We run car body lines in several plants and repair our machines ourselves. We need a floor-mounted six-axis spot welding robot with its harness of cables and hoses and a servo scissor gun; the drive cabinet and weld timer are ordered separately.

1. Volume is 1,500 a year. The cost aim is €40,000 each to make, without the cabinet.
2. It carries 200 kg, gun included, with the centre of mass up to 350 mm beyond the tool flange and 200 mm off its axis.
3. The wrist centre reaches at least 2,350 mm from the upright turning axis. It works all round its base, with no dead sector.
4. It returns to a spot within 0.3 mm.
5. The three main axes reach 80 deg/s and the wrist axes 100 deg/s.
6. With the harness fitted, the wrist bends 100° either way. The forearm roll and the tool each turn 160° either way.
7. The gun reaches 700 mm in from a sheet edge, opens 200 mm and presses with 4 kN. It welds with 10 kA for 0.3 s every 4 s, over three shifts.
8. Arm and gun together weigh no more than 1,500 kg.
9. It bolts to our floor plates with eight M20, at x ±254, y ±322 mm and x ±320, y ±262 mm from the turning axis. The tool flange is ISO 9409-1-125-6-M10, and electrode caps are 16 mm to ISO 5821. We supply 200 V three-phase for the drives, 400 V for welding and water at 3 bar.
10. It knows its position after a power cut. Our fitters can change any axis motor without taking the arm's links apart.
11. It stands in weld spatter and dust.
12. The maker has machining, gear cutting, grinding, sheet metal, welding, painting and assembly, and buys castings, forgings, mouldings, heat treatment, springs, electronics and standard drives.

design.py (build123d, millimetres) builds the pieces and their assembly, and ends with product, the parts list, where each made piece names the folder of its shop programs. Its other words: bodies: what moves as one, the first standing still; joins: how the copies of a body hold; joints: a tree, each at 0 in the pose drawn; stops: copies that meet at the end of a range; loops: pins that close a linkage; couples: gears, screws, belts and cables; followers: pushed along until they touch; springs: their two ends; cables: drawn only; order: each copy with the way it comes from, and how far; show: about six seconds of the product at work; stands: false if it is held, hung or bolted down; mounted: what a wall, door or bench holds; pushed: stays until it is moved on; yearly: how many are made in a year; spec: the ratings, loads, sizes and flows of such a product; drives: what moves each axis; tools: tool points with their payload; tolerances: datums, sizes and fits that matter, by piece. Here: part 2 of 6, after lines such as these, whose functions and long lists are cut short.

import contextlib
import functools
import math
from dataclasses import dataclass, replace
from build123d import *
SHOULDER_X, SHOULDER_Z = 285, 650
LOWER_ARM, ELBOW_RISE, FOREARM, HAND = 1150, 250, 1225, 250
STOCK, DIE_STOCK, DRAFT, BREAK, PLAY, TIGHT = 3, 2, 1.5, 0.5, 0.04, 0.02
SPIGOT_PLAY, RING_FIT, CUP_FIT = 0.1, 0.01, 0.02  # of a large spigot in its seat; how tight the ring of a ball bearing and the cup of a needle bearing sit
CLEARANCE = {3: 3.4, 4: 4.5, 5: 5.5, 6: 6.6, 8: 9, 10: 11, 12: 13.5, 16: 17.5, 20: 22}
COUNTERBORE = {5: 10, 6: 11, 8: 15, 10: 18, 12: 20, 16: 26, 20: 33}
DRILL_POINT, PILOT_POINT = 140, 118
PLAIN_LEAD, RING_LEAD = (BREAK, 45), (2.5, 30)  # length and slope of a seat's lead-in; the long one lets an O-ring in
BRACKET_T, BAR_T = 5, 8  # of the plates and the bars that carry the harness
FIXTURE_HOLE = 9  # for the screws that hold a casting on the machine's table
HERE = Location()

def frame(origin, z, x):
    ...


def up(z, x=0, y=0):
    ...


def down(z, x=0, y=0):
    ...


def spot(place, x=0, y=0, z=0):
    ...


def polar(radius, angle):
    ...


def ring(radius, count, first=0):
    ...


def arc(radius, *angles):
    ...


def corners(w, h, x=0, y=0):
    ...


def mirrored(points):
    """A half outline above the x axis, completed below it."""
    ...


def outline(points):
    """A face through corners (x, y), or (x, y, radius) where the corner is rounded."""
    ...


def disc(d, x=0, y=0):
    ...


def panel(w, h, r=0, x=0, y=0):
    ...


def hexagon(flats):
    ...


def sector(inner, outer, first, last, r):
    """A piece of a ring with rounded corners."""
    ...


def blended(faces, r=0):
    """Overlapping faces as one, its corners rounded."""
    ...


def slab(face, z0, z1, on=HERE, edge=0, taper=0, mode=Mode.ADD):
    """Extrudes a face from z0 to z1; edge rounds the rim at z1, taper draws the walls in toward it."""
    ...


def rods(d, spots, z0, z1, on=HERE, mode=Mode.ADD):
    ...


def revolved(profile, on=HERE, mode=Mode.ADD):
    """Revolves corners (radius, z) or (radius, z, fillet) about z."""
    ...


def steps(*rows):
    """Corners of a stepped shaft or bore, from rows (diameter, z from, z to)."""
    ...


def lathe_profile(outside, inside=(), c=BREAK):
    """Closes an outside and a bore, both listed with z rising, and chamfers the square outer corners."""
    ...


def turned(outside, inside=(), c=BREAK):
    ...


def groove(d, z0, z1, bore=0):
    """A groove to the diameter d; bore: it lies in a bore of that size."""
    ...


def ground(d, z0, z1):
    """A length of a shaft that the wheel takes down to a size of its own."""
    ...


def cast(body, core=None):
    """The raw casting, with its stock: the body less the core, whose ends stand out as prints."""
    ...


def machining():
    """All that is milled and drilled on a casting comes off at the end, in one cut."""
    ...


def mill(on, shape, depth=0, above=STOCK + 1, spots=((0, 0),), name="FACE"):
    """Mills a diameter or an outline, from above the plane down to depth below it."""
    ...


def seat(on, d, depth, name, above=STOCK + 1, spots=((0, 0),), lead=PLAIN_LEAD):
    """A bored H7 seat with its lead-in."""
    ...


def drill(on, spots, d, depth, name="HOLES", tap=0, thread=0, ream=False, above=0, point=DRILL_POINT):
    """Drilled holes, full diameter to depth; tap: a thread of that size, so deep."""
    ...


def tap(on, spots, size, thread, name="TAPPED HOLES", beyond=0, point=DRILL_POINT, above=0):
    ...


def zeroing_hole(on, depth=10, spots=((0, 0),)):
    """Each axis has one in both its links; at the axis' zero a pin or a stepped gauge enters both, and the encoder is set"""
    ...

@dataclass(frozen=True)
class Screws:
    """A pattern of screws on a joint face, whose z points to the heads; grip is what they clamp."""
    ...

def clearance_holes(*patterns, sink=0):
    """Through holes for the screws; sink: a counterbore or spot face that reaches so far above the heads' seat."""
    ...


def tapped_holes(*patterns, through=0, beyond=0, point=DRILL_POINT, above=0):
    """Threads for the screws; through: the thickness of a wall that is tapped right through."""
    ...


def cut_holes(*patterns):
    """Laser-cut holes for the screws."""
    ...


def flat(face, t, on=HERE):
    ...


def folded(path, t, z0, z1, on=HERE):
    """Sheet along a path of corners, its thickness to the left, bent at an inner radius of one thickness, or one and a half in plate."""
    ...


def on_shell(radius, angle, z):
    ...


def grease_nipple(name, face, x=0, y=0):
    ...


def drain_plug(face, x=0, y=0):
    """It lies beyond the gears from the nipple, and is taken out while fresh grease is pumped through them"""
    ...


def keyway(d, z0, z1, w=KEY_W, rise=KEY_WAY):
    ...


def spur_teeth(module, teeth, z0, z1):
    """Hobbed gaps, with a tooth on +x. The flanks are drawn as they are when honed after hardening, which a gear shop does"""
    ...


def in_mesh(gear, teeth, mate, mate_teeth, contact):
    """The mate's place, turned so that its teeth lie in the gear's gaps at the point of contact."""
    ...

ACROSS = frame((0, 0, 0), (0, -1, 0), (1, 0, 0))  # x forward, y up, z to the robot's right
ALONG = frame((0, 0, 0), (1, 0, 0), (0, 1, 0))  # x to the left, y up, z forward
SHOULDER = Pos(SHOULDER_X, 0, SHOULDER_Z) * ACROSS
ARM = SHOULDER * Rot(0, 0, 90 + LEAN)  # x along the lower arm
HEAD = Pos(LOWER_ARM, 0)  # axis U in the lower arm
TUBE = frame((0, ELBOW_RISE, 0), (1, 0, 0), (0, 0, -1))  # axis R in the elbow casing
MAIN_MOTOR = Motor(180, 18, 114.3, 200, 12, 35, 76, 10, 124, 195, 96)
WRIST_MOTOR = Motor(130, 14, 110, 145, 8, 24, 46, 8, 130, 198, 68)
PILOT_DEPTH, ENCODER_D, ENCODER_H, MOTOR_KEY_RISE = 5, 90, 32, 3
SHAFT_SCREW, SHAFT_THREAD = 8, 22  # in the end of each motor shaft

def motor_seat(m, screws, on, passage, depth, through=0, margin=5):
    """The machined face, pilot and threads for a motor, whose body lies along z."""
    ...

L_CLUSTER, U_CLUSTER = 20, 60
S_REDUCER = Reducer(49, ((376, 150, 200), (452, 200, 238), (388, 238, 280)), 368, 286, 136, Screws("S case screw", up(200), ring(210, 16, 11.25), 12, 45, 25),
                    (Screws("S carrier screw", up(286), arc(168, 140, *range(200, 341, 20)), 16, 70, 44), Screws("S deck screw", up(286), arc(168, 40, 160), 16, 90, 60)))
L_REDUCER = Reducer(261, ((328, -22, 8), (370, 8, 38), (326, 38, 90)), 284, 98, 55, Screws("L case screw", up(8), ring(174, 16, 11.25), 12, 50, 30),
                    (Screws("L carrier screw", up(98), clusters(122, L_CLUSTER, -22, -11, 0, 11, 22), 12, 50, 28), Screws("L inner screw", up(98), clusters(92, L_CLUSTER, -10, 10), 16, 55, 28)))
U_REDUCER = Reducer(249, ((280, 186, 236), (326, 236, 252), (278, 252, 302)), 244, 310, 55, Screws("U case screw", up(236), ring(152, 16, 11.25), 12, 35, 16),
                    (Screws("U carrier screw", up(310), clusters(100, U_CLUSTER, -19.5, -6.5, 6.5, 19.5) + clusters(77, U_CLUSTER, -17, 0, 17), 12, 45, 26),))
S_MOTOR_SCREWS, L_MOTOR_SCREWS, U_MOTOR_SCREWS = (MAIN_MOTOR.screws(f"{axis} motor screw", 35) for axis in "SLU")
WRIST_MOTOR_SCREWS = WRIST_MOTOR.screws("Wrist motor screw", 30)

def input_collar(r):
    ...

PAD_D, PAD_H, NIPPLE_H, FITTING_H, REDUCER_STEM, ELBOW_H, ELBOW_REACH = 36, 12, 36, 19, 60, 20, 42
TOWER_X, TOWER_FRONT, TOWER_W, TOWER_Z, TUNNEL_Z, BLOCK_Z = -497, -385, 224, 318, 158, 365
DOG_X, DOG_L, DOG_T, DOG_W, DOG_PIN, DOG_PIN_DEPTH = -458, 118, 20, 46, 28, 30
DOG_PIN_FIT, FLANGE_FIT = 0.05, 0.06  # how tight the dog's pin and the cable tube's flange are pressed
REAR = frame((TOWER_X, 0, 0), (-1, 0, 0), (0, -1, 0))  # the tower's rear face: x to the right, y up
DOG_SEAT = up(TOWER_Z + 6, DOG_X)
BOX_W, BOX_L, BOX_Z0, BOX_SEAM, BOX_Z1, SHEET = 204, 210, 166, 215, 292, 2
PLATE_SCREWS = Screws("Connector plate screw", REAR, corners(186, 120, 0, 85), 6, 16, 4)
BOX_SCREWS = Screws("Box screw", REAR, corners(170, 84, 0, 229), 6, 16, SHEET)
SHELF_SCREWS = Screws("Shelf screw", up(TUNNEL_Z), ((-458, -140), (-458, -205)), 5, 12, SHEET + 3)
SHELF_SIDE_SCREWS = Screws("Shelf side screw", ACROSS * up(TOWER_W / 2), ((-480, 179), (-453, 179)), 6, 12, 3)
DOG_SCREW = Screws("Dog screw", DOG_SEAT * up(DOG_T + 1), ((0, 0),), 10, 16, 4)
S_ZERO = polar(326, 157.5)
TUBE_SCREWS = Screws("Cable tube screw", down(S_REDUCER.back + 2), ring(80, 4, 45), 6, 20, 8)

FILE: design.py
def make_shelf():
    """Shields the weld harness under the box; a flange screwed to the tower stiffens it."""
    with BuildPart() as p:
        side, level = -TOWER_W / 2, TUNNEL_Z + SHEET
        folded([(-230, level), (side, level), (side, level + 30)], SHELF_SIDE_SCREWS.grip, -700, -430, ALONG)
        slab(outline([(-440, 0), (-440, -205, 8), (-462, -226, 8), (-690, -226, 12), (-690, 0)]), 0, TOWER_Z, mode=Mode.INTERSECT)
        cut_holes(SHELF_SCREWS, SHELF_SIDE_SCREWS)
    return p.part


BOX_MIDDLE = (BOX_Z0 + BOX_Z1) / 2
BOX_LID_SCREWS = [Screws("Box lid screw", frame((TOWER_X - BOX_L / 2, j * (BOX_W / 2 - 2 * SHEET), BOX_MIDDLE), (0, j, 0), (1, 0, 0)), corners(BOX_L - 60, 70), 5, 12, 2 * SHEET, "ISO7380") for j in (1, -1)]

TERMINALS = frame((TOWER_X - BOX_L + SHEET, 0, BOX_MIDDLE), (-1, 0, 0), (0, 1, 0))  # on the box's rear wall
TERMINAL_SCREWS = Screws("Terminal screw", TERMINALS, corners(130, 40), 5, 10, SHEET, "ISO7380")
SUPPLY_GLAND, SUPPLY_INLET = 40, down(BOX_Z0, -625, 68)  # for the cable from the weld timer


def make_terminal_block():
    """Two poles for the weld supply and two linked ones for its earth, under a finger guard."""
    with BuildPart() as p:
        slab(panel(150, 60, 4), 0, -12)
        for k in range(4):
            slab(panel(28, 70, 3, 30 * k - 45), -6, -62, edge=3)
        rods(TERMINAL_SCREWS.size, TERMINAL_SCREWS.spots, -TERMINAL_SCREWS.thread, 0, mode=Mode.SUBTRACT)
    return p.part


def make_box_wall():
    """One side of the weld box with half of its rear wall."""
    with BuildPart() as p:
        w, rear = BOX_W / 2 - SHEET, TOWER_X - BOX_L
        folded([(TOWER_X, w - 40), (TOWER_X, w), (rear, w), (rear, 0.1)], SHEET, BOX_Z0 + 2 * SHEET + 0.5, BOX_Z1 - 2 * SHEET - 0.5)
        cut_holes(BOX_SCREWS, BOX_LID_SCREWS[0], TERMINAL_SCREWS)
    return p.part


def make_box_lid():
    with BuildPart() as p:
        w = BOX_W / 2 - SHEET
        folded(mirror_path([(-w, BOX_SEAM + 0.5), (-w, BOX_Z1 - SHEET)]), SHEET, TOWER_X - BOX_L, TOWER_X - 1, ALONG)
        cut_holes(*BOX_LID_SCREWS)
    return p.part


def make_box_tray():
    """The weld box's floor."""
    with BuildPart() as p:
        w = BOX_W / 2 - SHEET
        folded(mirror_path([(w, BOX_SEAM), (w, BOX_Z0 + SHEET)]), SHEET, TOWER_X - BOX_L, TOWER_X - 1, ALONG)
        rods(SUPPLY_GLAND + 0.5, [(0, 0)], -SHEET, 0, SUPPLY_INLET, Mode.SUBTRACT)
        cut_holes(*BOX_LID_SCREWS)
    return p.part


SOCKETS = ((-56, 85), (0, 85), (56, 85))  # size 16 B housings: 1BC for the encoders, 2BC for S, L and the brakes, 3BC for U and the wrist
SOCKET_SCREWS = Screws("Socket screw", REAR * up(PLATE_SCREWS.grip), tuple(p for x, y in SOCKETS for p in corners(32, 103, x, y)), 4, 8, 4)


def make_connector_plate():
    with BuildPart() as p:
        flat(panel(206, 140, 6, 0, 85), PLATE_SCREWS.grip, REAR)
        for x, y in SOCKETS:
            slab(panel(35, 86, 3, x, y), 0, PLATE_SCREWS.grip, REAR, mode=Mode.SUBTRACT)
        cut_holes(PLATE_SCREWS)
        tapped_holes(SOCKET_SCREWS, through=PLATE_SCREWS.grip)
    return p.part


def make_base_socket():
    with BuildPart() as p:
        slab(panel(44, 114, 4), 0, SOCKET_SCREWS.grip)
        slab(panel(42, 92, 5), 0, 29, edge=2)
        slab(panel(34, 82, 3), -14, 0)
        slab(panel(34, 84, 3), 14, 29, mode=Mode.SUBTRACT)
        rods(8, [(-28, 20), (28, 20)], -26, 26, frame((0, 0, 0), (1, 0, 0), (0, 1, 0)))
        rods(CLEARANCE[4], corners(32, 103), 0, 10, mode=Mode.SUBTRACT)
    return p.part


BOARD_W, BOARD_H, BOARD_T, BOARD_CORNER, BOARD_PLUG, STANDOFF = 90, 44, 1.6, 2, (33, -4), 10
BOARD_HOLES, CELL_HOLDERS = corners(80, 34), ((20, 9.5), (20, -9.5))
# the encoder backup board with its cells, on the tower's left side under its own cover, so that nobody reaches past the weld supply for them
CELL_WALL = frame((-441, TOWER_W / 2, 205), (0, 1, 0), (0, 0, -1))  # x down, z to the left
CELL_WAY, CELL_WAY_D, CELL_COVER_H = CELL_WALL * Pos(71, 0), 16, 40  # where the board's cable leaves the tower
CELL_SCREWS = Screws("Cell cover screw", CELL_WALL, corners(100, 76, 18), 5, 10, 3)
BOARD = CELL_WALL * up(STANDOFF)
# the motors' earth and the weld supply's, each on its own ring lug and toothed washer
EARTH_X = 53
EARTH_SCREW, BOND_SCREW = (Screws(name, REAR * up(-95, j * EARTH_X, 229), ((0, 0),), size, length, 2) for name, j, size, length in (("Earth screw", 1, 5, 10), ("Bond screw", -1, 8, 12)))
BOARD_SCREWS = Screws("Board screw", BOARD, BOARD_HOLES, 3, 6, BOARD_T)
STANDOFF_STUDS = Screws("Board standoff", BOARD * up(-STANDOFF), BOARD_HOLES, 3, 6, 0)


def make_board():
    with BuildPart() as p:
        slab(panel(BOARD_W, BOARD_H, BOARD_CORNER), 0, BOARD_T)
        rods(3.2, BOARD_HOLES, 0, BOARD_T, mode=Mode.SUBTRACT)
        rods(2.64, [(x - dx, y + dy) for x, y in CELL_HOLDERS for dx, dy in ((2.75, -6), (49.2, 6))], 0, BOARD_T, mode=Mode.SUBTRACT)  # for the pegs of Keystone 2460 holders
    return p.part


def make_cell_cover():
    with BuildPart() as p:
        slab(panel(144, 88, 6, 18), 0, CELL_SCREWS.grip)
        slab(panel(144, 60, 6, 18), 0, CELL_COVER_H, edge=3)
        slab(panel(138, 54, 3, 18), 0, CELL_COVER_H - 3, mode=Mode.SUBTRACT)
        cut_holes(CELL_SCREWS.within(CELL_WALL))
    return p.part


def make_earth_lug(size):
    with BuildPart() as p:
        slab(blended([disc(1.9 * size), panel(size, 2.4 * size, 0, 0, -1.6 * size)]), 0, 1)
        rods(size + 0.6, [(0, size / 2 + 0.3)], 1.8 * size, 3.2 * size, Rot(90, 0, 0))
        rods(size + 0.3, [(0, 0)], 0, 1, mode=Mode.SUBTRACT)
    return p.part


def make_standoff():
    with BuildPart() as p:
        slab(hexagon(5.5), 0, STANDOFF)
        rods(3, [(0, 0)], -STANDOFF_STUDS.length, 0)
        rods(3, [(0, 0)], STANDOFF - 6, STANDOFF, mode=Mode.SUBTRACT)
    return p.part


def make_dog():
    """Swings between the tower's two blocks, so that the turret can pass 180 degrees either way."""
    with BuildPart() as p:
        half = DOG_W / 2
        flat(outline(mirrored([(-half, half, half - 1), (84, half, 40), (DOG_L, 13, 12)])), DOG_T)
        seat(up(DOG_T), DOG_PIN, DOG_T + 1, "PIVOT", 0)
    return p.part


def make_dog_pin():
    """Solid, and pressed home in the tower, which takes the turret's blow from it"""
    with BuildPart() as p:
        turned(steps((DOG_PIN + DOG_PIN_FIT, -DOG_PIN_DEPTH, DOG_T + 1)), c=1)
        ground(DOG_PIN - 0.1, 0, DOG_T + 1)
        tapped_holes(DOG_SCREW.within(DOG_SEAT))
    return p.part


def make_dog_cap():
    with BuildPart() as p:
        top = DOG_SCREW.grip + DOG_SCREW.size
        turned(steps((40, 0, top)), steps((CLEARANCE[DOG_SCREW.size], 0, DOG_SCREW.grip), (COUNTERBORE[DOG_SCREW.size] - 1, DOG_SCREW.grip, top)), 1)
    return p.part


# ---------------------------------------------------------------- axis S, inside
S_MODULE, S_PINION, S_WHEEL = 2.5, 24, 98
S_OFFSET = S_MODULE * (S_PINION + S_WHEEL) / 2
S_PAD_Z, S_GEAR_Z0, S_GEAR_Z1, S_SLEEVE_Z, DECK_Z, DECK_UNDER = 465, 298, 322, 296, 346, 332
S_MOTOR = Pos(0, S_OFFSET, S_PAD_Z) * Rot(0, 0, 180)
S_ROTOR = in_mesh(HERE, S_WHEEL, S_MOTOR, S_PINION, (0, S_MODULE * S_WHEEL / 2, S_GEAR_Z0))
CABLE_TUBE, S_BEARING, TUBE_SEAL = 80, (80, 100, 10), (80, 100, 10)
TUBE_TOP, TUBE_FOOT, TUBE_SHOULDER = DECK_Z + 6, S_REDUCER.back - 9, S_REDUCER.back + 6
TUBE_FLARE = (2.5, 8)  # how much wider a side, over what length
PINION_BEARING, PINION_BEARING_Z = (50, 72, 12), 352  # keeps the teeth's load off the motor's shaft
# the thickest cable lies in the middle, where it bends least and needs no length to twist
TUBE_CABLES = {"S power": (14, 4, 20), "L power": (14, 20, 6), "arm power": (22, 0, 0), "S encoder": (8, -10, 22), "L encoder": (8, 22, -10), "arm encoder": (12, -22, 2)}
CENTRE_GEAR_SCREWS = Screws("Centre gear screw", up(S_SLEEVE_Z), ring(59, 6), 8, 30, 16)
S_PINION_SCREW = Screws("S pinion screw", down(-MAIN_MOTOR.shaft_length), ((0, 0),), SHAFT_SCREW, 90, 74)


def make_s_input():
    with BuildPart() as p:
        revolved(lathe_profile(steps((S_REDUCER.hub, TUBE_SHOULDER + 2, S_SLEEVE_Z)), steps((S_BEARING[1], TUBE_SHOULDER + 2, S_SLEEVE_Z))))
        input_collar(S_REDUCER)
        rods(8, CENTRE_GEAR_SCREWS.spots, -CENTRE_GEAR_SCREWS.thread, 0, CENTRE_GEAR_SCREWS.face, Mode.SUBTRACT)
    return p.part


def make_cable_tube():
    """Its foot is flared where the harness bends out of it."""
    with BuildPart() as p:
        bearing, bore = S_GEAR_Z1 - S_BEARING[2], CABLE_TUBE - 10
        flare, rise = TUBE_FLARE
        turned(steps((CABLE_TUBE + FLANGE_FIT, TUBE_FOOT, TUBE_SHOULDER), (CABLE_TUBE + 4, TUBE_SHOULDER, bearing), (CABLE_TUBE + TIGHT, bearing, TUBE_TOP)),
               [(bore / 2 + flare, TUBE_FOOT), *steps((bore, TUBE_FOOT + rise, TUBE_TOP))])
    return p.part


def make_tube_flange():
    """Pressed onto the tube, which its spigot centres in the reducer's carrier."""
    with BuildPart() as p:
        face = S_REDUCER.back + 2
        under = face - TUBE_SCREWS.grip
        turned(steps((110, TUBE_FOOT, under), (180, under, face), (S_REDUCER.hub + 0.06, face, TUBE_SHOULDER)), steps((CABLE_TUBE, TUBE_FOOT, TUBE_SHOULDER)))
        clearance_holes(TUBE_SCREWS)
    return p.part


def make_centre_gear():
    with BuildPart() as p:
        low, bearing = S_SLEEVE_Z - 4, S_GEAR_Z1 - S_BEARING[2]
        turned(steps((160, low, S_GEAR_Z0), (S_MODULE * (S_WHEEL + 2), S_GEAR_Z0, S_GEAR_Z1)),
               steps((S_REDUCER.hub + 0.1, low, S_SLEEVE_Z), (S_BEARING[1] - 6, S_SLEEVE_Z, bearing), (S_BEARING[1] - RING_FIT, bearing, S_GEAR_Z1)))
        clearance_holes(CENTRE_GEAR_SCREWS, sink=S_GEAR_Z1 - S_SLEEVE_Z - CENTRE_GEAR_SCREWS.grip)
        drill(up(S_GEAR_Z1), ring(98, 3), FIXTURE_HOLE, S_GEAR_Z1 - S_GEAR_Z0 + 1, "FIXTURE")
        spur_teeth(S_MODULE, S_WHEEL, S_GEAR_Z0, S_GEAR_Z1)
    return p.part


def pinion(m, module, teeth, z0, z1, shank, screw):
    """A pinion with its teeth from z0 to z1, and a shank of rows (diameter, z from) that reaches up to the motor; a screw draws it onto the keyed shaft."""
    top, floor, head = -8, -m.shaft_length, -m.shaft_length - screw.grip
    ends = [z for _, z in shank[1:]] + [top]
    turned(steps((module * (teeth + 2), z0, z1), *((d, z, end) for (d, z), end in zip(shank, ends))),
           steps((COUNTERBORE[SHAFT_SCREW], z0, head), (CLEARANCE[SHAFT_SCREW], head, floor), (m.shaft + PLAY, floor, top)))
    groove(m.shaft + 2 * MOTOR_KEY_RISE + 2, floor + 1, floor + 6, m.shaft)  # the keyway's slotting tool runs out into it
    keyway(m.shaft, floor + 3, top, m.key + 0.1, MOTOR_KEY_RISE + 0.3)
    spur_teeth(module, teeth, z0, z1)


def make_s_pinion():
    with BuildPart() as p:
        (bore, _, width), z1, bearing = PINION_BEARING, S_GEAR_Z1 + 2 - S_PAD_Z, PINION_BEARING_Z - S_PAD_Z
        pinion(MAIN_MOTOR, S_MODULE, S_PINION, S_GEAR_Z0 - 2 - S_PAD_Z, z1, [(53.4, z1), (bore + TIGHT, bearing), (bore - 0.2, bearing + width + 2)], S_PINION_SCREW)
    return p.part


# ---------------------------------------------------------------- turret
FLANGE_R, FLANGE_Z0, FLANGE_Z1, PLUG_R = 334, 300, 322, 314
L_DISC_R, L_HOLE_R, L_MOTOR_Z = 240, 217, -45
TRUNNION_X, TRUNNION_Z, BALANCER_Y, TRUNNION_GAP, CHEEK = -290, 610, 168, 146, 38
L_STOPS = ((262, -34, -10), (285, 165, 180))  # the lugs that the lower arm's pads meet just beyond its range: radius and angles
L_MOTOR = SHOULDER * up(L_MOTOR_Z) * Rot(0, 180, 0)
L_ROTOR = SHOULDER * up(L_MOTOR_Z) * Rot(180, 0, 0)
INPUT_SEAL = (55, 72, 8)
TRUNNION_SEAT, TRUNNION_BEARING = 60, (42, 55, 20)
TRUNNIONS = [ACROSS * Pos(TRUNNION_X, TRUNNION_Z, BALANCER_Y) * Rot(0, turn, 0) * up(TRUNNION_GAP + CHEEK) for turn in (0, 180)]  # the outer faces of both brackets
TRUNNION_SCREWS = Screws("Trunnion screw", HERE, ring(52, 6), 8, 25, 8)
PLUGS = Screws("Stop hole plug", up(FLANGE_Z1), arc(PLUG_R, 105, 120, 165, 180, 195, 210, 255, 270, 285), 12, 10, 0, "slotted plug")
BOSS_PLUG = replace(PLUGS, face=up(FLANGE_Z1 + 30), spots=arc(262, 135))
L_ZERO = (256, 84)  # radius and angle
LIFT_PAD_Z, LIFT_PADS = 394, ((-140, 612), (-140, 528))
TURRET_BAR_SCREWS = Screws("Turret bar screw", ACROSS * up(BALANCER_Y + TRUNNION_GAP + CHEEK - 2), ((-60, 468), (10, 468)), 8, 20, BAR_T)
S_NIPPLE = grease_nipple("S grease nipple", frame((0, S_OFFSET + 74, 400), (0, 1, 0), (1, 0, 0)))
L_DRAIN = drain_plug(L_MOTOR, 0, 108)
TURRET_FIXTURE = arc(280, 26, 34, 140, 148, 225, 233, 326, 334)


def turret_body():
    with BuildPart() as p:
        low = S_REDUCER.face - 4 - STOCK
        revolved([(0, low), (200, low), (203, FLANGE_Z0, 6), (FLANGE_R - 1, FLANGE_Z0, 3), (FLANGE_R, FLANGE_Z1, 3), (220, FLANGE_Z1, 10), (205, DECK_Z, 10), (0, DECK_Z)])
        slab(sector(216, 298, 158, 218, 30), FLANGE_Z0 - 20, DECK_Z, mode=Mode.SUBTRACT)
        slab(panel(200, 20, 0, 0, FLANGE_R + 7), low, DECK_Z, mode=Mode.SUBTRACT)  # a flat to stand on at the mill
        slab(panel(60, 44, 8, FLANGE_R + 4), FLANGE_Z1 - 8, FLANGE_Z1 + 26, edge=4)
        slab(panel(150, 148, 14, 0, S_OFFSET), 289, S_PAD_Z - 28)
        slab(panel(186, 186, 18, 0, S_OFFSET), S_PAD_Z + STOCK, S_PAD_Z - 30, edge=4)
        rods(38, BOSS_PLUG.spots, -31, 0, BOSS_PLUG.face)
        # the wall, with the shoulder disc and the motor's collar
        wall = outline([(-205, 318), (-205, 455, 60), (-345, 560), (-290, 686), (-130, 686, 200), (10, 715, 150), (120, 820), (400, 445), (305, 360, 40), (300, 318)])
        slab(wall, -16, 8, ACROSS)
        slab(outline([(-190, 318), (-190, 680, 50), (160, 680), (160, 660), (-168, 660, 30), (-168, 318)]), -10, -44, ACROSS, edge=5)
        slab(panel(26, 290, 6, -128, 470), -10, -40, ACROSS, edge=5)
        # a box under the collar takes the twist of axis S, and a rib ties the collar to the rear leg
        slab(outline([(116, 318), (116, 682, 10), (SHOULDER_X, 682), (402, 560, 10), (298, 400, 60), (280, 318)]), -10, -92, ACROSS, edge=6)
        slab(disc(270, SHOULDER_X, SHOULDER_Z), -40, -100, ACROSS, mode=Mode.SUBTRACT)
        slab(outline([(-85, DECK_Z), (85, DECK_Z), (85, 615, 60), (-85, 615, 60)]), -50, 20, ACROSS, mode=Mode.SUBTRACT)
        face = L_REDUCER.mount
        revolved([(0, face + STOCK), (190, face + STOCK), (193, face), (L_DISC_R, face, 3), (L_DISC_R, -22, 4), (198, -22, 4), (194, -34, 4), (158, -38, 12), (148, -96, 6),
                  (128, -96, 6), (124, L_MOTOR_Z - STOCK), (0, L_MOTOR_Z - STOCK)], SHOULDER)
        slab(panel(50, 60, 5, L_DISC_R + 8), -20, 6, SHOULDER * Rot(0, 0, L_ZERO[1]))
        for radius, first, last in L_STOPS:
            slab(sector(200, radius, first, last, 6), -14, 54, SHOULDER, edge=4)
        # the balancer's brackets
        right = BALANCER_Y + TRUNNION_GAP
        rods(156, [(TRUNNION_X, TRUNNION_Z)], BALANCER_Y - TRUNNION_GAP - CHEEK - STOCK, BALANCER_Y - TRUNNION_GAP, ACROSS)
        rods(156, [(TRUNNION_X, TRUNNION_Z)], right, right + CHEEK + STOCK, ACROSS)
        slab(outline([(-345, 560), (-290, 686), (-225, 680, 20), (-195, 645, 20), (-55, 645, 10), (35, 555, 10), (35, 440), (-205, 440, 20)]), right + 1, right + CHEEK - 2, ACROSS, edge=4)
        slab(outline([(-246, 318), (-250, 365, 30), (-right - 2, 462), (-right - CHEEK + 4, 446), (-286, 366, 20), (-284, 318)]), -150, 33, ALONG)
        slab(outline([(-150, -120), (-150, -250), (33, -250), (100, -170, 20), (100, -120)]), 318, DECK_Z - 1)
        for x, y in LIFT_PADS:
            slab(panel(112, 52, 12, x, y), right + 10, LIFT_PAD_Z, ACROSS, edge=3)
    return p.part


def turret_core():
    """The gear chamber, the pinion's shaft way, the trunnion seats and the shoulder reducer's pocket."""
    with BuildPart() as p:
        for side in TRUNNIONS:
            rods(TRUNNION_SEAT - 2 * STOCK, [(0, 0)], -CHEEK - 16, STOCK + 16, side)
        revolved([(0, 250), (135, 250), (134, DECK_UNDER, 5), (41, DECK_UNDER), (41, 370), (0, 370)])
        seat_z = PINION_BEARING_Z + PINION_BEARING[2]
        revolved([(0, 292), *steps((82, 292, PINION_BEARING_Z - 2), (PINION_BEARING[1] - 2 * STOCK, PINION_BEARING_Z - 2, seat_z), (82, seat_z, S_PAD_Z + 30)), (0, S_PAD_Z + 30)], Pos(0, S_OFFSET))
        slab(outline([(136, 350, 12), (136, 500, 12), (215, 455, 200), (305, 447, 8), (280, 405, 40), (266, 350, 12)]), -12, -77, ACROSS)
        slab(outline([(136, 430, 12), (136, 585, 5), (205, 505, 150), (346, 500, 6), (300, 430, 12)]), -38, -76, ACROSS)
        rods(48, [(48, 420)], 96, 150, ALONG)
        revolved([(0, -70), (30, -70), (30, L_REDUCER.back + 1), (L_REDUCER.spigot / 2 - STOCK, L_REDUCER.back + 1), (L_REDUCER.spigot / 2 - STOCK, 40), (0, 40)], SHOULDER)
    return p.part


def make_turret():
    with BuildPart() as p, machining():
        cast(turret_body(), turret_core())
        under = down(S_REDUCER.face - 4)
        mill(under, 412, name="UNDERSIDE")
        seat(under, S_REDUCER.carrier, 4, "CARRIER SEAT", 0)
        seat(down(DECK_UNDER), TUBE_SEAL[1], TUBE_SEAL[2], "SEAL SEAT", 0)
        sunk, by_the_wall = S_REDUCER.carrier_screws
        clearance_holes(sunk, sink=by_the_wall.grip - sunk.grip + 1)
        clearance_holes(by_the_wall)
        motor_seat(MAIN_MOTOR, S_MOTOR_SCREWS, S_MOTOR, 0, 0)
        seat(up(PINION_BEARING_Z + PINION_BEARING[2], 0, S_OFFSET), PINION_BEARING[1], PINION_BEARING[2] + 2.5, "MOTOR PINION BEARING SEAT", 0)
        tapped_holes(PLUGS, through=FLANGE_Z1 - FLANGE_Z0)
        tapped_holes(BOSS_PLUG, clamp_screws(CONDUIT, CHAIN_CLAMPS[1]))
        zeroing_hole(up(FLANGE_Z1, *S_ZERO), FLANGE_Z1 - FLANGE_Z0 + 1)
        zeroing_hole(SHOULDER * up(6, *polar(*L_ZERO)), 27)
        for x, face_z in ((-128, -40), (-179, -44)):
            tap(ACROSS * down(face_z, x), [(0, -545), (0, -595)], 8, 14, "RIB THREADS")
        drill(up(FLANGE_Z1), TURRET_FIXTURE, FIXTURE_HOLE, FLANGE_Z1 - FLANGE_Z0 + 1, "FIXTURE")
        face = SHOULDER * up(L_REDUCER.mount)
        mill(face, 390, name="REDUCER FACE")
        seat(face, L_REDUCER.spigot, L_REDUCER.mount - L_REDUCER.back + 2, "REDUCER SEAT", 0, lead=RING_LEAD)
        seat(SHOULDER * up(L_REDUCER.back - 2), INPUT_SEAL[1], INPUT_SEAL[2], "SEAL SEAT", 0)
        tapped_holes(L_REDUCER.case_screws.on(SHOULDER))
        drill(face, arc(L_HOLE_R, *range(15, 136, 15)), 13.5, 31, "STOP HOLES")
        drill(face, arc(L_HOLE_R, 7.5, 52.5, 97.5, 142.5, -45, -70), FIXTURE_HOLE, 31, "FIXTURE")
        mill(L_MOTOR, 246, name="MOTOR FACE")
        seat(L_MOTOR, MAIN_MOTOR.pilot, PILOT_DEPTH, "MOTOR PILOT", 0)
        tapped_holes(L_MOTOR_SCREWS.on(L_MOTOR), through=21)
        for side in TRUNNIONS:
            mill(side, 170, name="TRUNNION FACE")
            seat(side, TRUNNION_SEAT, CHEEK + 1, "TRUNNION SEAT", 0)
            tapped_holes(TRUNNION_SCREWS.on(side))
        tap(ACROSS * up(LIFT_PAD_Z), [(x + i * 38, y) for x, y in LIFT_PADS for i in (1, -1)], 12, 20, "FORK POCKET THREADS")
        tap(up(LIFT_PADS[0][1] + 26, LIFT_PADS[0][0], -370), [(0, 0)], 20, 30, "EYE BOLT THREAD")
        tapped_holes(TURRET_BAR_SCREWS)
        tapped_holes(S_NIPPLE, beyond=26)
        tapped_holes(L_DRAIN, beyond=12)
    return p.part

def make_trunnion():
    """A pin with its cap."""
    with BuildPart() as p:
        shoulder = -CHEEK - TRUNNION_GAP + CAN_BOSS + 0.3
        turned([*steps((TRUNNION_BEARING[0] - RING_FIT, shoulder - TRUNNION_BEARING[2], shoulder), (TRUNNION_SEAT - SPIGOT_PLAY, shoulder, 0), (126, 0, 8), (84, 8, 12)), (36, 12), (35, 22)], c=1)
        clearance_holes(TRUNNION_SCREWS)
    return p.part


# ---------------------------------------------------------------- lower arm
# station, top side, underside, inner face, outer face
ARM_ROWS = [(10, -190, 170, 64, 208), (135, -184, 134, 66, 242), (260, -170, 113, 78, 272), (410, -149, 108, 108, 296), (570, -126, 106, 150, 319),
            (730, -109, 104, 200, 343), (890, -105, 105, 247, 365), (1070, -120, 120, 273, 382)]
HUB_ROWS = [(194, 60, 0), (194, 125, 4), (189, 185, 9), (172, 216, 12)]  # radius, level, tilt
ARM_WALL, HUB_Z1, HEAD_Z0, HEAD_Z1, L_WEB, U_WEB = 10, 270, 267, 390, 128, 338
PIN = (-18, 213)
FORK_GAP, FORK_R, PIN_FACE, EYE_BEARING, PIN_SEAT = 60, 66, 240, (40, 80, 23), 54
PIN_PLACE = up(PIN_FACE, *PIN)
PIN_SCREWS = Screws("Pin screw", PIN_PLACE, ring(48, 12), 8, 25, 8)
STOP_BLOCK, STOP_Z = 48, 15
FORWARD_STOP = Rot(0, 0, -22) * Pos(238, PAD_H)  # the block reaches out to the turret's front lug
STOP_PADS = [Screws("Stop pad", place * frame((0, 0, 36), (0, j, 0), (1, 0, 0)), ((0, 0),), 8, 14, 0, "buffer") for j, place in ((1, Pos(262, STOP_BLOCK)), (-1, FORWARD_STOP))]
U_STOP_ANGLE, U_STOP_BLOCK, U_ZERO_Z = 166, 44, 209  # on the inner face
U_STOP = HEAD * Rot(0, 0, U_STOP_ANGLE) * Pos(240, 0)
STOP_PADS += [Screws("Stop pad", U_STOP * frame((0, j * U_STOP_BLOCK / 2, 219), (0, j, 0), (1, 0, 0)), ((0, 0),), 8, 14, 0, "buffer") for j in (1, -1)]
L_GREASE = (72, 200)  # radius and angle
WEB_NIPPLES = [grease_nipple("L grease nipple", up(L_WEB), *polar(*L_GREASE)), grease_nipple("U grease nipple", HEAD * up(U_WEB + 10))]
# the seats of the two harness plates lie along the outer face
LOWER_SEAT = Pos(285, 0, 286) * Rot(0, -10, 0)
UPPER_SEAT = Pos(735, 0, 350) * Rot(0, -8.3, 0)
LOWER_PLATE_SCREWS = Screws("Harness plate screw", LOWER_SEAT, corners(120, 110), 8, 16, BRACKET_T)
UPPER_PLATE_SCREWS = Screws("Harness plate screw", UPPER_SEAT, corners(280, 100), 8, 16, BRACKET_T)
ARM_FIXTURE = (*arc(120, 182, 218), *((LOWER_ARM + x, y) for x, y in arc(88, 0, 120, 240)))


def arm_shaft(wall):
    """The box section between the hubs, with broad chamfers on its outer face."""
    sections = []
    for x, y0, y1, z0, z1 in ARM_ROWS:
        y0, y1, z0, z1, mid = y0 + wall, y1 - wall, z0 + wall, z1 - wall, (z0 + z1) / 2
        outer, inner, r, lean = 0.2 * (y1 - y0), 0.1 * (y1 - y0), 22 - wall, 0.035 * (y1 - y0) / 2
        points = [(y1, z0 + inner, r), (y1, z1 - 0.8 * outer, r), (y1 - outer, z1 - lean, r), (0, z1, 600), (y0 + outer, z1 - lean, r), (y0, z1 - 0.8 * outer, r),
                  (y0, z0 + inner, r), (y0 + inner, z0 + lean, r), (0, z0, 600), (y1 - inner, z0 + lean, r)]
        sections.append((Pos(x, 0, 0) * ALONG * outline(points)).outer_wire())
    return Solid.make_loft(sections)


def lower_arm_body():
    with BuildPart() as p:
        add(arm_shaft(0))
        add(Solid.make_loft([(up(z) * Rot(0, -tilt, 180) * disc(2 * r)).outer_wire() for r, z, tilt in HUB_ROWS]))
        revolved([(0, HEAD_Z0), (170, HEAD_Z0, 4), (166, 310, 70), (136, 366, 50), (132, HEAD_Z1, 4), (0, HEAD_Z1)], HEAD)
        fork = blended([disc(2 * FORK_R, *PIN), outline([(-125, 110), (PIN[0] - 58, PIN[1] - 10), (PIN[0] + 58, PIN[1] - 10), (100, 110)])])
        slab(fork, BALANCER_Y - FORK_GAP / 2 - 32, PIN_FACE - 2)
        rods(2 * FORK_R - 4, [PIN], PIN_FACE - 3, PIN_FACE + STOCK)
        wing = [(*spot(FORWARD_STOP, x)[:2], 4) for x in (24, -24)]
        slab(outline([(232, STOP_BLOCK, 4), (330, STOP_BLOCK, 10), (385, 0, 10), (330, -STOP_BLOCK, 10), (280, -STOP_BLOCK, 10), *wing, (232, 0, 10)]), 112, STOP_Z - STOCK)
        for s in (LOWER_PLATE_SCREWS, UPPER_PLATE_SCREWS):
            for x, y in s.spots:
                slab(panel(26, 26, 5, x, y), -20, 0, s.face)
        slab(panel(64, 52, 24, 965, -66), 330, 380, edge=4)
        slab(panel(U_STOP_BLOCK, U_STOP_BLOCK, 3), 280, 200, U_STOP)
    return p.part


def lower_arm_core():
    with BuildPart() as p:
        add(arm_shaft(ARM_WALL))
        rods(2 * 176, [(0, 0)], 0, 300, mode=Mode.SUBTRACT)
        rods(2 * 160, [(LOWER_ARM, 0)], 200, 450, mode=Mode.SUBTRACT)
        slab(panel(U_STOP_BLOCK, 300, 0, spot(U_STOP)[0]), 200, 304, edge=8, mode=Mode.SUBTRACT)  # a rib from wall to wall carries the stop's block
        slab(panel(116, 66, 32.9, 486, -8), 230, 350)
        rods(56, [(800, 0)], 170, 290)
        rods(50, [(930, 45)], 330, 420)
        slab(sector(48, 161, L_CLUSTER + 76, L_CLUSTER + 284, 18), L_WEB, HUB_Z1 + 30)
        slab(panel(200, 40, 0, -30, 165), L_WEB - 1, 208, mode=Mode.SUBTRACT)
        slab(panel(72, 48, 12, 290), 36, 130)
        slab(sector(62, 150, L_CLUSTER - 38, L_CLUSTER + 44, 18), L_WEB, HUB_Z1 + 30)
        revolved([(0, 80), (36, 80), (34, 198, 12), (0, 198)])
        revolved([(0, 30), (170, 30), (168, L_REDUCER.face - 4 - STOCK), (0, L_REDUCER.face - 4 - STOCK)])
        revolved([(0, 235), (146, 235), (144, U_REDUCER.face - 4 - STOCK), (0, U_REDUCER.face - 4 - STOCK)], HEAD)
        revolved([(0, U_WEB + 10), (52, U_WEB + 10, 3), (56, U_WEB), (117, U_WEB, 4), (122, HEAD_Z1 + 30), (0, HEAD_Z1 + 30)], HEAD)
        gap = blended([disc(116, *PIN), outline([(-200, 150), (-200, 300), (200, 300), (200, 166)])])
        slab(gap, BALANCER_Y - FORK_GAP / 2, BALANCER_Y + FORK_GAP / 2)
    return p.part


def make_lower_arm():
    with BuildPart() as p, machining():
        cast(lower_arm_body(), lower_arm_core())
        for r, place, room in ((L_REDUCER, HERE, 334), (U_REDUCER, HEAD, 286)):
            mill(place * down(r.face - 4), room, name="WEB FACE")
            seat(place * down(r.face - 4), r.carrier, 4, "CARRIER SEAT", 0)
            clearance_holes(*(s.on(place) for s in r.carrier_screws), sink=3)
        mill(Rot(0, 0, L_GREASE[1]) * down(L_REDUCER.face), panel(56, 14, 6.5, L_GREASE[0] - 21), 4, 0, name="GREASE WAY")
        mill(down(STOP_Z), panel(210, 162, 12, 294, 20), name="STOP BLOCK")
        mill(PIN_PLACE, 2 * FORK_R, name="PIN FACE")
        seat(PIN_PLACE, PIN_SEAT, PIN_FACE - BALANCER_Y - FORK_GAP / 2 + 1, "PIN SEAT", 0)
        drill(up(BALANCER_Y - FORK_GAP / 2), [PIN], EYE_BEARING[0], 33, "PIN END", ream=True)
        for r, web, spots in ((L_REDUCER, L_WEB, ARM_FIXTURE[:2]), (U_REDUCER, U_WEB, ARM_FIXTURE[2:])):
            drill(up(web), spots, FIXTURE_HOLE, web - r.face + 8, "FIXTURE")
            drill(down(r.face), [(x, -y) for x, y in spots], 18, 5, "FIXTURE SINKS", above=8, point=PILOT_POINT)
        tapped_holes(PIN_SCREWS, LOWER_PLATE_SCREWS, UPPER_PLATE_SCREWS)
        tapped_holes(*STOP_PADS, above=1)
        zeroing_hole(down(STOP_Z, *polar(L_ZERO[0], L_ZERO[1] - 90)))
        zeroing_hole(U_STOP * up(U_ZERO_Z, U_STOP_BLOCK / 2) * ALONG, U_STOP_BLOCK + 1)
        tapped_holes(*WEB_NIPPLES, beyond=34)
    return p.part


def make_eye_pin():
    with BuildPart() as p:
        bore, _, width = EYE_BEARING
        end, shoulder = BALANCER_Y - FORK_GAP / 2 - 30 - PIN_FACE, BALANCER_Y + width / 2 - PIN_FACE
        turned(steps((bore - PLAY, end, shoulder - width - 3), (bore - RING_FIT, shoulder - width, shoulder), (PIN_SEAT - PLAY, shoulder, 0), (120, 0, 16)), c=1)
        clearance_holes(PIN_SCREWS.within(PIN_PLACE), sink=8)
    return p.part


# ---------------------------------------------------------------- balancer, inside
PIN_WORLD = Vector(spot(ARM, *PIN, BALANCER_Y))
TRUNNION = Vector(TRUNNION_X, -BALANCER_Y, TRUNNION_Z)
EYE_AT = (PIN_WORLD - TRUNNION).length
CAN = frame(TRUNNION, PIN_WORLD - TRUNNION, (0, 1, 0))  # z along the rod
CAN_R, CAN_WALL, CAN_REAR, CAN_FRONT, CAN_BOSS, CAN_BORE, LID_T = 141, 10, -248, 243, 144, 246, 20
ROD_D, ROD_THREAD, THREAD_L, RELIEF, PISTON_BEHIND, EYE_SHANK = 40, 24, 28, 5, 571, 90
PISTON_Z = EYE_AT - PISTON_BEHIND  # the face that the springs stand on
ROD_THREADS = ((15 - THREAD_L, 15), (PISTON_BEHIND - EYE_SHANK, PISTON_BEHIND - EYE_SHANK + THREAD_L))
SPRING_ROOM, SPRING_STEP = CAN_FRONT - 4 - PISTON_Z, 5  # each spring stands on a step of piston and lid, which centres the one round it
# wire, outside, active coils, free length after presetting; ground and shot-peened. They pull 14 kN with the lower arm upright and 31 kN at its full reach.
# Pressed solid they see 670 to 715 MPa, under the 0.56 of the wire's strength that EN 13906-1 allows a preset spring.
# The middle one is wound left-handed so that they can't interlock; all are drawn as sleeves
SPRINGS = {"Outer spring": (24, 238, 7.25, 612), "Middle spring": (18, 180, 10, 602), "Inner spring": (14, 136, 13, 592)}
SPRING_SEATS = {name: (PISTON_Z + k * SPRING_STEP, round(SPRING_ROOM - 2 * k * SPRING_STEP, 2)) for k, name in enumerate(SPRINGS)}  # level and fitted length
SPRING_BORES = [outside - 2 * wire for wire, outside, *_ in SPRINGS.values()]
LID_SCREWS = Screws("Balancer lid screw", up(CAN_FRONT), ring(132, 12, 15), 8, 40, LID_T, "ISO4762 pin")  # the springs behind the lid stay compressed
VENT_SCREWS = Screws("Balancer cover screw", down(CAN_REAR), ring(56, 3), 8, 20, 8)
ROD_BUSH, ROD_WIPER, GUIDE_Z = (ROD_D + 0.06, 46, 50), (ROD_D, 50, 7), CAN_FRONT - 40
CAN_SIDES = [Rot(0, turn, 0) * up(CAN_BOSS) for turn in (90, -90)]


def can_body():
    with BuildPart() as p:
        rear, front = CAN_REAR - STOCK, CAN_FRONT + STOCK
        revolved([(0, rear - 4), (70, rear), (73, CAN_REAR + 2), (CAN_R, CAN_REAR + 12, 30), (CAN_R - 1, -14), (CAN_R + 5, -8, 3), (CAN_R + 5, 8, 3), (CAN_R - 2, 14),
                  (CAN_R - 5, front - 50), (CAN_R + 1, front - 32), (CAN_R + 1, front), (0, front + 8)])
        for side in CAN_SIDES:
            revolved([(0, STOCK), (37, STOCK), (48, -26), (0, -26)], side)
    return p.part


def can_core():
    with BuildPart() as p:
        inner, mouth = CAN_R - CAN_WALL, CAN_BORE / 2 - STOCK + 1
        revolved([(0, CAN_REAR - 54), (32, CAN_REAR - 50), (32, CAN_REAR + 18), (inner, CAN_REAR + 20, 20), (inner - 1, -60), (mouth, -40), (mouth, 40), (inner - 3, 60),
                  (inner - 5, CAN_FRONT - 50), (mouth, CAN_FRONT - 34), (mouth, CAN_FRONT + 60), (0, CAN_FRONT + 66)])
    return p.part


def make_can():
    with BuildPart() as p, machining():
        cast(can_body(), can_core())
        mill(up(CAN_FRONT), 2 * CAN_R + 8, above=12, name="LID FACE")
        seat(up(CAN_FRONT), CAN_BORE, 8, "LID SEAT", 0)
        mill(down(CAN_REAR), 160, above=8, name="COVER FACE")
        tapped_holes(LID_SCREWS)
        tapped_holes(VENT_SCREWS, through=19)
        for side in CAN_SIDES:
            mill(side, 84, name="TRUNNION FACE")
            seat(side, TRUNNION_BEARING[1] - CUP_FIT, TRUNNION_BEARING[2], "BEARING SEAT", 0)
            mill(side, TRUNNION_BEARING[0] + 6, 28, 0, name="PIN RELIEF")
    return p.part


def can_lid_body():
    with BuildPart() as p:
        levels = [CAN_FRONT - 4 - k * SPRING_STEP for k in range(4)]
        stairs = [p for k, bore in enumerate(SPRING_BORES) for p in ((bore / 2 - 1.5, levels[k]), (bore / 2 - 2, levels[k + 1]))]
        revolved([(0, GUIDE_Z - STOCK), (34, GUIDE_Z - STOCK), (36, levels[3], 5), *stairs[::-1], (CAN_R, CAN_FRONT - 4), (CAN_R + 0.7, CAN_FRONT + LID_T + STOCK), (0, CAN_FRONT + LID_T + STOCK)])
    return p.part


def can_lid_core():
    with BuildPart() as p:
        revolved([(0, GUIDE_Z - 24), (17.5, GUIDE_Z - 24), (19, CAN_FRONT + LID_T + STOCK), (18, CAN_FRONT + 48), (0, CAN_FRONT + 48)])
    return p.part


def make_can_lid():
    """Seats the springs and guides the rod."""
    with BuildPart() as p:
        cast(can_lid_body(), can_lid_core())
        mill(down(GUIDE_Z), 76, name="GUIDE END")
        mill(down(CAN_FRONT), disc(2 * CAN_R + 6) - disc(CAN_BORE - 0.1), above=5, name="FLANGE AND SPIGOT")
        seat(down(GUIDE_Z), ROD_BUSH[1] - CUP_FIT, ROD_BUSH[2], "BUSH SEAT", 0)
        mill(up(CAN_FRONT + LID_T), 2 * CAN_R + 6, name="FRONT")
        seat(up(CAN_FRONT + LID_T), ROD_WIPER[1], ROD_WIPER[2], "WIPER SEAT", 0)
        seat(up(CAN_FRONT + LID_T - ROD_WIPER[2]), ROD_D + 2, 5, "ROD HOLE", 0)
        clearance_holes(LID_SCREWS)
    return p.part


def make_can_cover():
    """Three ears, a raised ring and a boss."""
    with BuildPart() as p:
        t, top = 14, VENT_SCREWS.face * up(14)
        flat(blended([disc(92), *(outline([polar(30, a - 60), (*polar(78, a), 12), polar(30, a + 60)]) for a in (0, 120, 240))], 8), t, VENT_SCREWS.face)
        mill(top, disc(150) - disc(88), t - VENT_SCREWS.grip, 0, name="EARS")
        mill(top, disc(72) - disc(54), 3, 0, name="RING GROOVE")
        clearance_holes(VENT_SCREWS)
    return p.part


def make_piston():
    with BuildPart() as p:
        stairs = [(bore - 2, k * SPRING_STEP, (k + 1) * SPRING_STEP) for k, bore in enumerate(SPRING_BORES)]
        turned(steps((SPRINGS["Outer spring"][1], ROD_THREADS[0][0], 0), *stairs), steps((ROD_THREAD, *ROD_THREADS[0])), 1)
    return p.part


def make_rod():
    """Threaded M24 at both ends, for the piston and the eye, which are drawn up to its shoulders with thread lock."""
    with BuildPart() as p:
        rear, front = ROD_THREADS
        turned(steps((ROD_THREAD, *rear), (ROD_D, rear[1], front[0]), (ROD_THREAD, *front)), c=1.5)
        groove(20, rear[1] - RELIEF, rear[1])
        groove(20, front[0], front[0] + RELIEF)
        ground(ROD_D - 0.06, rear[1], front[0])  # leaves room for the chrome, and for the bush's closing as it is pressed in
    return p.part


def make_rod_eye():
    with BuildPart() as p:
        flat(outline([(-26, -EYE_SHANK, 3), (26, -EYE_SHANK, 3), (26, -58, 12), (52, -28, 40), (52, 52, 51), (-52, 52, 51), (-52, -28, 40), (-26, -58, 12)]), 44, up(-22))
        seat(up(22), EYE_BEARING[1] - RING_FIT, 22 + EYE_BEARING[2] / 2, "BEARING SEAT", 0)
        mill(up(22), EYE_BEARING[1] - 8, 45, 0, name="SHOULDER")
        tap(frame((0, -EYE_SHANK, 0), (0, -1, 0), (1, 0, 0)), [(0, 0)], ROD_THREAD, THREAD_L + 6, "ROD THREAD")
    return p.part


def make_spring(name):
    (wire, outside, _, _), (_, fitted) = SPRINGS[name], SPRING_SEATS[name]
    with BuildPart() as p:
        revolved([*steps((outside, 0, fitted)), *steps((outside - 2 * wire, 0, fitted))[::-1]])
    return p.part


# ---------------------------------------------------------------- elbow casing
U_DISC_R, U_HOLE_R, U_MOTOR_Z, U_DISC_Z = 214, 195, 128, 202
U_STOPS = (-35.5, 84)  # where the lower arm's block stands, just beyond the range, when a pad meets the lug under the disc or the gusset's edge
U_MOTOR = up(U_MOTOR_Z) * Rot(0, 180, 0)
U_ROTOR = up(U_MOTOR_Z) * Rot(180, 0, 0)
GEAR_CASE_R, MOTOR_PLATE, CASE_FRONT, CASE_LEFT, FORE_SPIGOT = 141, 188, 338, -72, 170
WRIST_MODULE, WRIST_PINION, WRIST_WHEEL, WHEEL_W = 2, 32, 60, 20
WRIST_OFFSET = WRIST_MODULE * (WRIST_PINION + WRIST_WHEEL) / 2
# where each wrist motor stands round the forearm's axis, how its plugs are turned, and where its gears lie
WRIST_DRIVES = {"R": (63, -90, 276), "B": (212, 180, 248), "T": (328, -90, 220)}
WRIST_MOTORS = {axis: TUBE * up(MOTOR_PLATE, *polar(WRIST_OFFSET, a)) * Rot(0, 180, 0) for axis, (a, _, _) in WRIST_DRIVES.items()}
WRIST_ROTORS = {axis: in_mesh(TUBE, WRIST_WHEEL, WRIST_MOTORS[axis], WRIST_PINION, spot(TUBE, *polar(WRIST_WHEEL, a), z)) for axis, (a, _, z) in WRIST_DRIVES.items()}
PINION_SCREWS = {axis: Screws(f"{axis} pinion screw", down(-WRIST_MOTOR.shaft_length), ((0, 0),), SHAFT_SCREW, grip + 16, grip) for axis, grip in (("R", 49), ("B", 24), ("T", 4))}
FORE_SCREWS = Screws("Forearm screw", up(CASE_FRONT), ring(112, 12, 15), 10, 35, 20)
JUNCTION = down(CASE_LEFT) * Pos(205, -40) * Rot(0, 0, -45)
JUNCTION_SCREWS = Screws("Junction plate screw", JUNCTION, corners(160, 66), 6, 16, 3)
LEDGE_T, LEDGE_Z = 4, 152
ELBOW_BAR_SCREWS = Screws("Elbow bar screw", up(LEDGE_Z), ((322, 152), (322, 186)), 8, 25, LEDGE_T + BAR_T)
CASE_PLUG = Screws("Spare hole plug", up(U_REDUCER.mount), ((176, 238),), 8, 8, 0, "slotted plug")
CASE_NIPPLE = grease_nipple("Gear case nipple", TUBE * on_shell(GEAR_CASE_R, 20, 298))
CASE_DRAINS = [drain_plug(TUBE * on_shell(GEAR_CASE_R, -30, 298)), drain_plug(down(168), -115)]
TELL_TALES = Screws("Tell-tale fitting", frame((-90, 0, 148), (-1, 0, 0), (0, 1, 0)), ((36, 0), (-36, 0)), 6, 5, 0, "push-in fitting")  # they show grease that has passed the U reducer's input seal
SMALL_BEARING, CHIN = (20, 42, 12), ((150, -136), (CASE_FRONT - 12, 98))  # the ends of the casing's sloping underside
HARNESS_WAY = frame(Vector(CHIN[0]) * 0.6 + Vector(CHIN[1]) * 0.4 + Vector(0, 0, 70), (Vector(CHIN[1]) - Vector(CHIN[0])).cross(Vector(0, 0, 1)), (0, 0, 1))
HARNESS_D, TRUNK_SPOTS = 60, ring(14, 3)  # the motor harness enters there
T_BEARING_Z, TOOL_MOUNT = MOTOR_PLATE + 8, ELBOW_RISE + 160


def casing_body():
    with BuildPart() as p:
        face = U_REDUCER.mount
        revolved([(0, 168), (146, 168, 5), (153, 184, 5), (172, 186, 5), (178, U_DISC_Z, 5), (U_DISC_R, U_DISC_Z, 3), (U_DISC_R, face, 3), (168, face), (166, face + STOCK), (0, face + STOCK)])
        slab(panel(180, 180, 18), 172, U_MOTOR_Z - STOCK, edge=3)
        reach = U_STOP_BLOCK / 2 + PAD_H
        slab(panel(64, 40, 5, 228, reach + 20), U_DISC_Z, face, Rot(0, 0, U_STOPS[0]))
        peak, met = Vector(244, 312), Vector(spot(Rot(0, 0, U_STOPS[1]), 224, -reach))
        slab(outline([(60, -60), (158, -140), (CASE_FRONT - 8, 96, 20), (CASE_FRONT - 8, 128, 8), (250, 128, 10), (peak.X, peak.Y, 6), tuple(met + (met - peak) * 0.2)[:2]]), U_DISC_Z + 2, face)
        slab(outline([(108, -112, 10), (*CHIN[0], 20), (*CHIN[1], 20), (CASE_FRONT - 12, 124, 8), (204, 120), (108, 112, 10)]), U_DISC_Z + 4, CASE_LEFT, edge=6)
        slab(panel(CASE_FRONT - 218, 130, 8, CASE_FRONT / 2 + 95, 170), 80, CASE_LEFT + 2, edge=6)
        slab(outline([(208, 110), (246, 110), (241, 304, 6), (208, 288, 6)]), 70, U_DISC_Z + 4)
        slab(panel(32, 66, 8, 318, 169), 60, LEDGE_Z)
        revolved([(0, 200), (GEAR_CASE_R - 1, 200), (GEAR_CASE_R, CASE_FRONT + STOCK), (0, CASE_FRONT + STOCK)], TUBE)
        plate = blended([disc(2 * GEAR_CASE_R - 1), *(panel(131, 131, 18, *polar(WRIST_OFFSET, a)) for a, _, _ in WRIST_DRIVES.values())])
        slab(plate, MOTOR_PLATE - STOCK, MOTOR_PLATE + 25, TUBE)
        for x in (272, 314):
            slab(panel(20, 110, 4, x), ELBOW_RISE + 115, TOOL_MOUNT, Rot(-90, 0, 0), edge=3)
    return p.part


def casing_core():
    """The gear chamber, the cable room and the reducer's pocket."""
    with BuildPart() as p:
        mouth = FORE_SPIGOT / 2 - STOCK
        revolved([(0, 212), (130, 212, 3), (130, 316, 6), (mouth, 316), (mouth, 380), (0, 380)], TUBE)
        slab(outline([(121, -102, 6), (147, -118, 12), (CASE_FRONT - 26, 96, 8), (121, 98, 8)]), 160, CASE_LEFT + 14, edge=6)
        slab(panel(136, 46, 16), -30, 30, JUNCTION)
        rods(HARNESS_D, [(0, 0)], -30, 40, HARNESS_WAY)
        rods(68, [polar(WRIST_OFFSET, a) for a, _, _ in WRIST_DRIVES.values()], MOTOR_PLATE - 30, MOTOR_PLATE + 30, TUBE)
        back = U_REDUCER.back + 1
        revolved([(0, 100), (50, 100), (50, 168), (30, 170), (30, back), (U_REDUCER.spigot / 2 - STOCK, back), (U_REDUCER.spigot / 2 - STOCK, 270), (0, 270)])
    return p.part


def make_casing():
    with BuildPart() as p, machining():
        cast(casing_body(), casing_core())
        face = up(U_REDUCER.mount)
        mill(face, 340, name="REDUCER FACE")
        seat(face, U_REDUCER.spigot, U_REDUCER.mount - U_REDUCER.back + 2, "REDUCER SEAT", 0, lead=RING_LEAD)
        seat(up(U_REDUCER.back - 2), INPUT_SEAL[1], INPUT_SEAL[2], "SEAL SEAT", 0)
        tapped_holes(U_REDUCER.case_screws, CASE_PLUG)
        tapped_holes(CASE_NIPPLE, *CASE_DRAINS, beyond=8)
        tapped_holes(JUNCTION_SCREWS, through=17)
        tapped_holes(ELBOW_BAR_SCREWS)
        tapped_holes(TELL_TALES, beyond=50)
        zeroing_hole(on_shell(U_DISC_R, U_STOP_ANGLE + 90, U_ZERO_Z), 9)
        drill(face, arc(U_HOLE_R, *range(90, 286, 15)), 13.5, U_REDUCER.mount - U_DISC_Z + 1, "STOP HOLES")
        drill(face, arc(U_HOLE_R, 82.5, 127.5, 172.5, 217.5, 262.5, 292.5), FIXTURE_HOLE, U_REDUCER.mount - U_DISC_Z + 1, "FIXTURE")
        motor_seat(MAIN_MOTOR, U_MOTOR_SCREWS, U_MOTOR, 0, 0, margin=1)
        front = TUBE * up(CASE_FRONT)
        mill(front, 2 * GEAR_CASE_R + 8, name="FOREARM FACE")
        seat(front, FORE_SPIGOT, 23, "FOREARM SEAT", 0)
        tapped_holes(FORE_SCREWS.on(TUBE), through=22)
        held = [polar(r, a) for r in (98, 119) for a, _, _ in WRIST_DRIVES.values()]
        drill(front, held, FIXTURE_HOLE, 24, "FIXTURE", above=STOCK + 2)
        drill(front, held, 17, 5, "FIXTURE SINKS", above=STOCK + 2, point=PILOT_POINT)
        for place in WRIST_MOTORS.values():
            motor_seat(WRIST_MOTOR, WRIST_MOTOR_SCREWS, place, 74, 25, margin=3)
        mill(TUBE * down(MOTOR_PLATE), 90, name="MOTOR FACE")
        seat(TUBE * down(MOTOR_PLATE), SMALL_BEARING[1] - RING_FIT, T_BEARING_Z + SMALL_BEARING[2] - MOTOR_PLATE, "SHAFT BEARING SEAT", 0)
        mill(TUBE * down(MOTOR_PLATE), SMALL_BEARING[1] - 6, 25, 0, name="SHAFT PASSAGE")
        tap(Rot(-90, 0, 0) * up(TOOL_MOUNT), corners(42, 80, 293), 8, 14, "TOOL MOUNT THREADS")
    return p.part


def make_bearing_cap():
    """Shuts the T shaft's bearing in its seat; the flanges of the B and T motors hold it."""
    with BuildPart() as p:
        turned(steps((SMALL_BEARING[1] - SPIGOT_PLAY, MOTOR_PLATE, T_BEARING_Z)), [(0, MOTOR_PLATE), (0, MOTOR_PLATE + 3), *steps((SMALL_BEARING[1] - 6, MOTOR_PLATE + 3, T_BEARING_Z))])
    return p.part


JUNCTION_GLANDS, JUNCTION_GLAND, TRUNK = ((-44, 0), (0, 0), (44, 0)), 32, 22
JUNCTION_UNIONS = tuple((28 * k - 108, 100) for k in range(4))  # they stand clear of the casing, so that no water can get into it
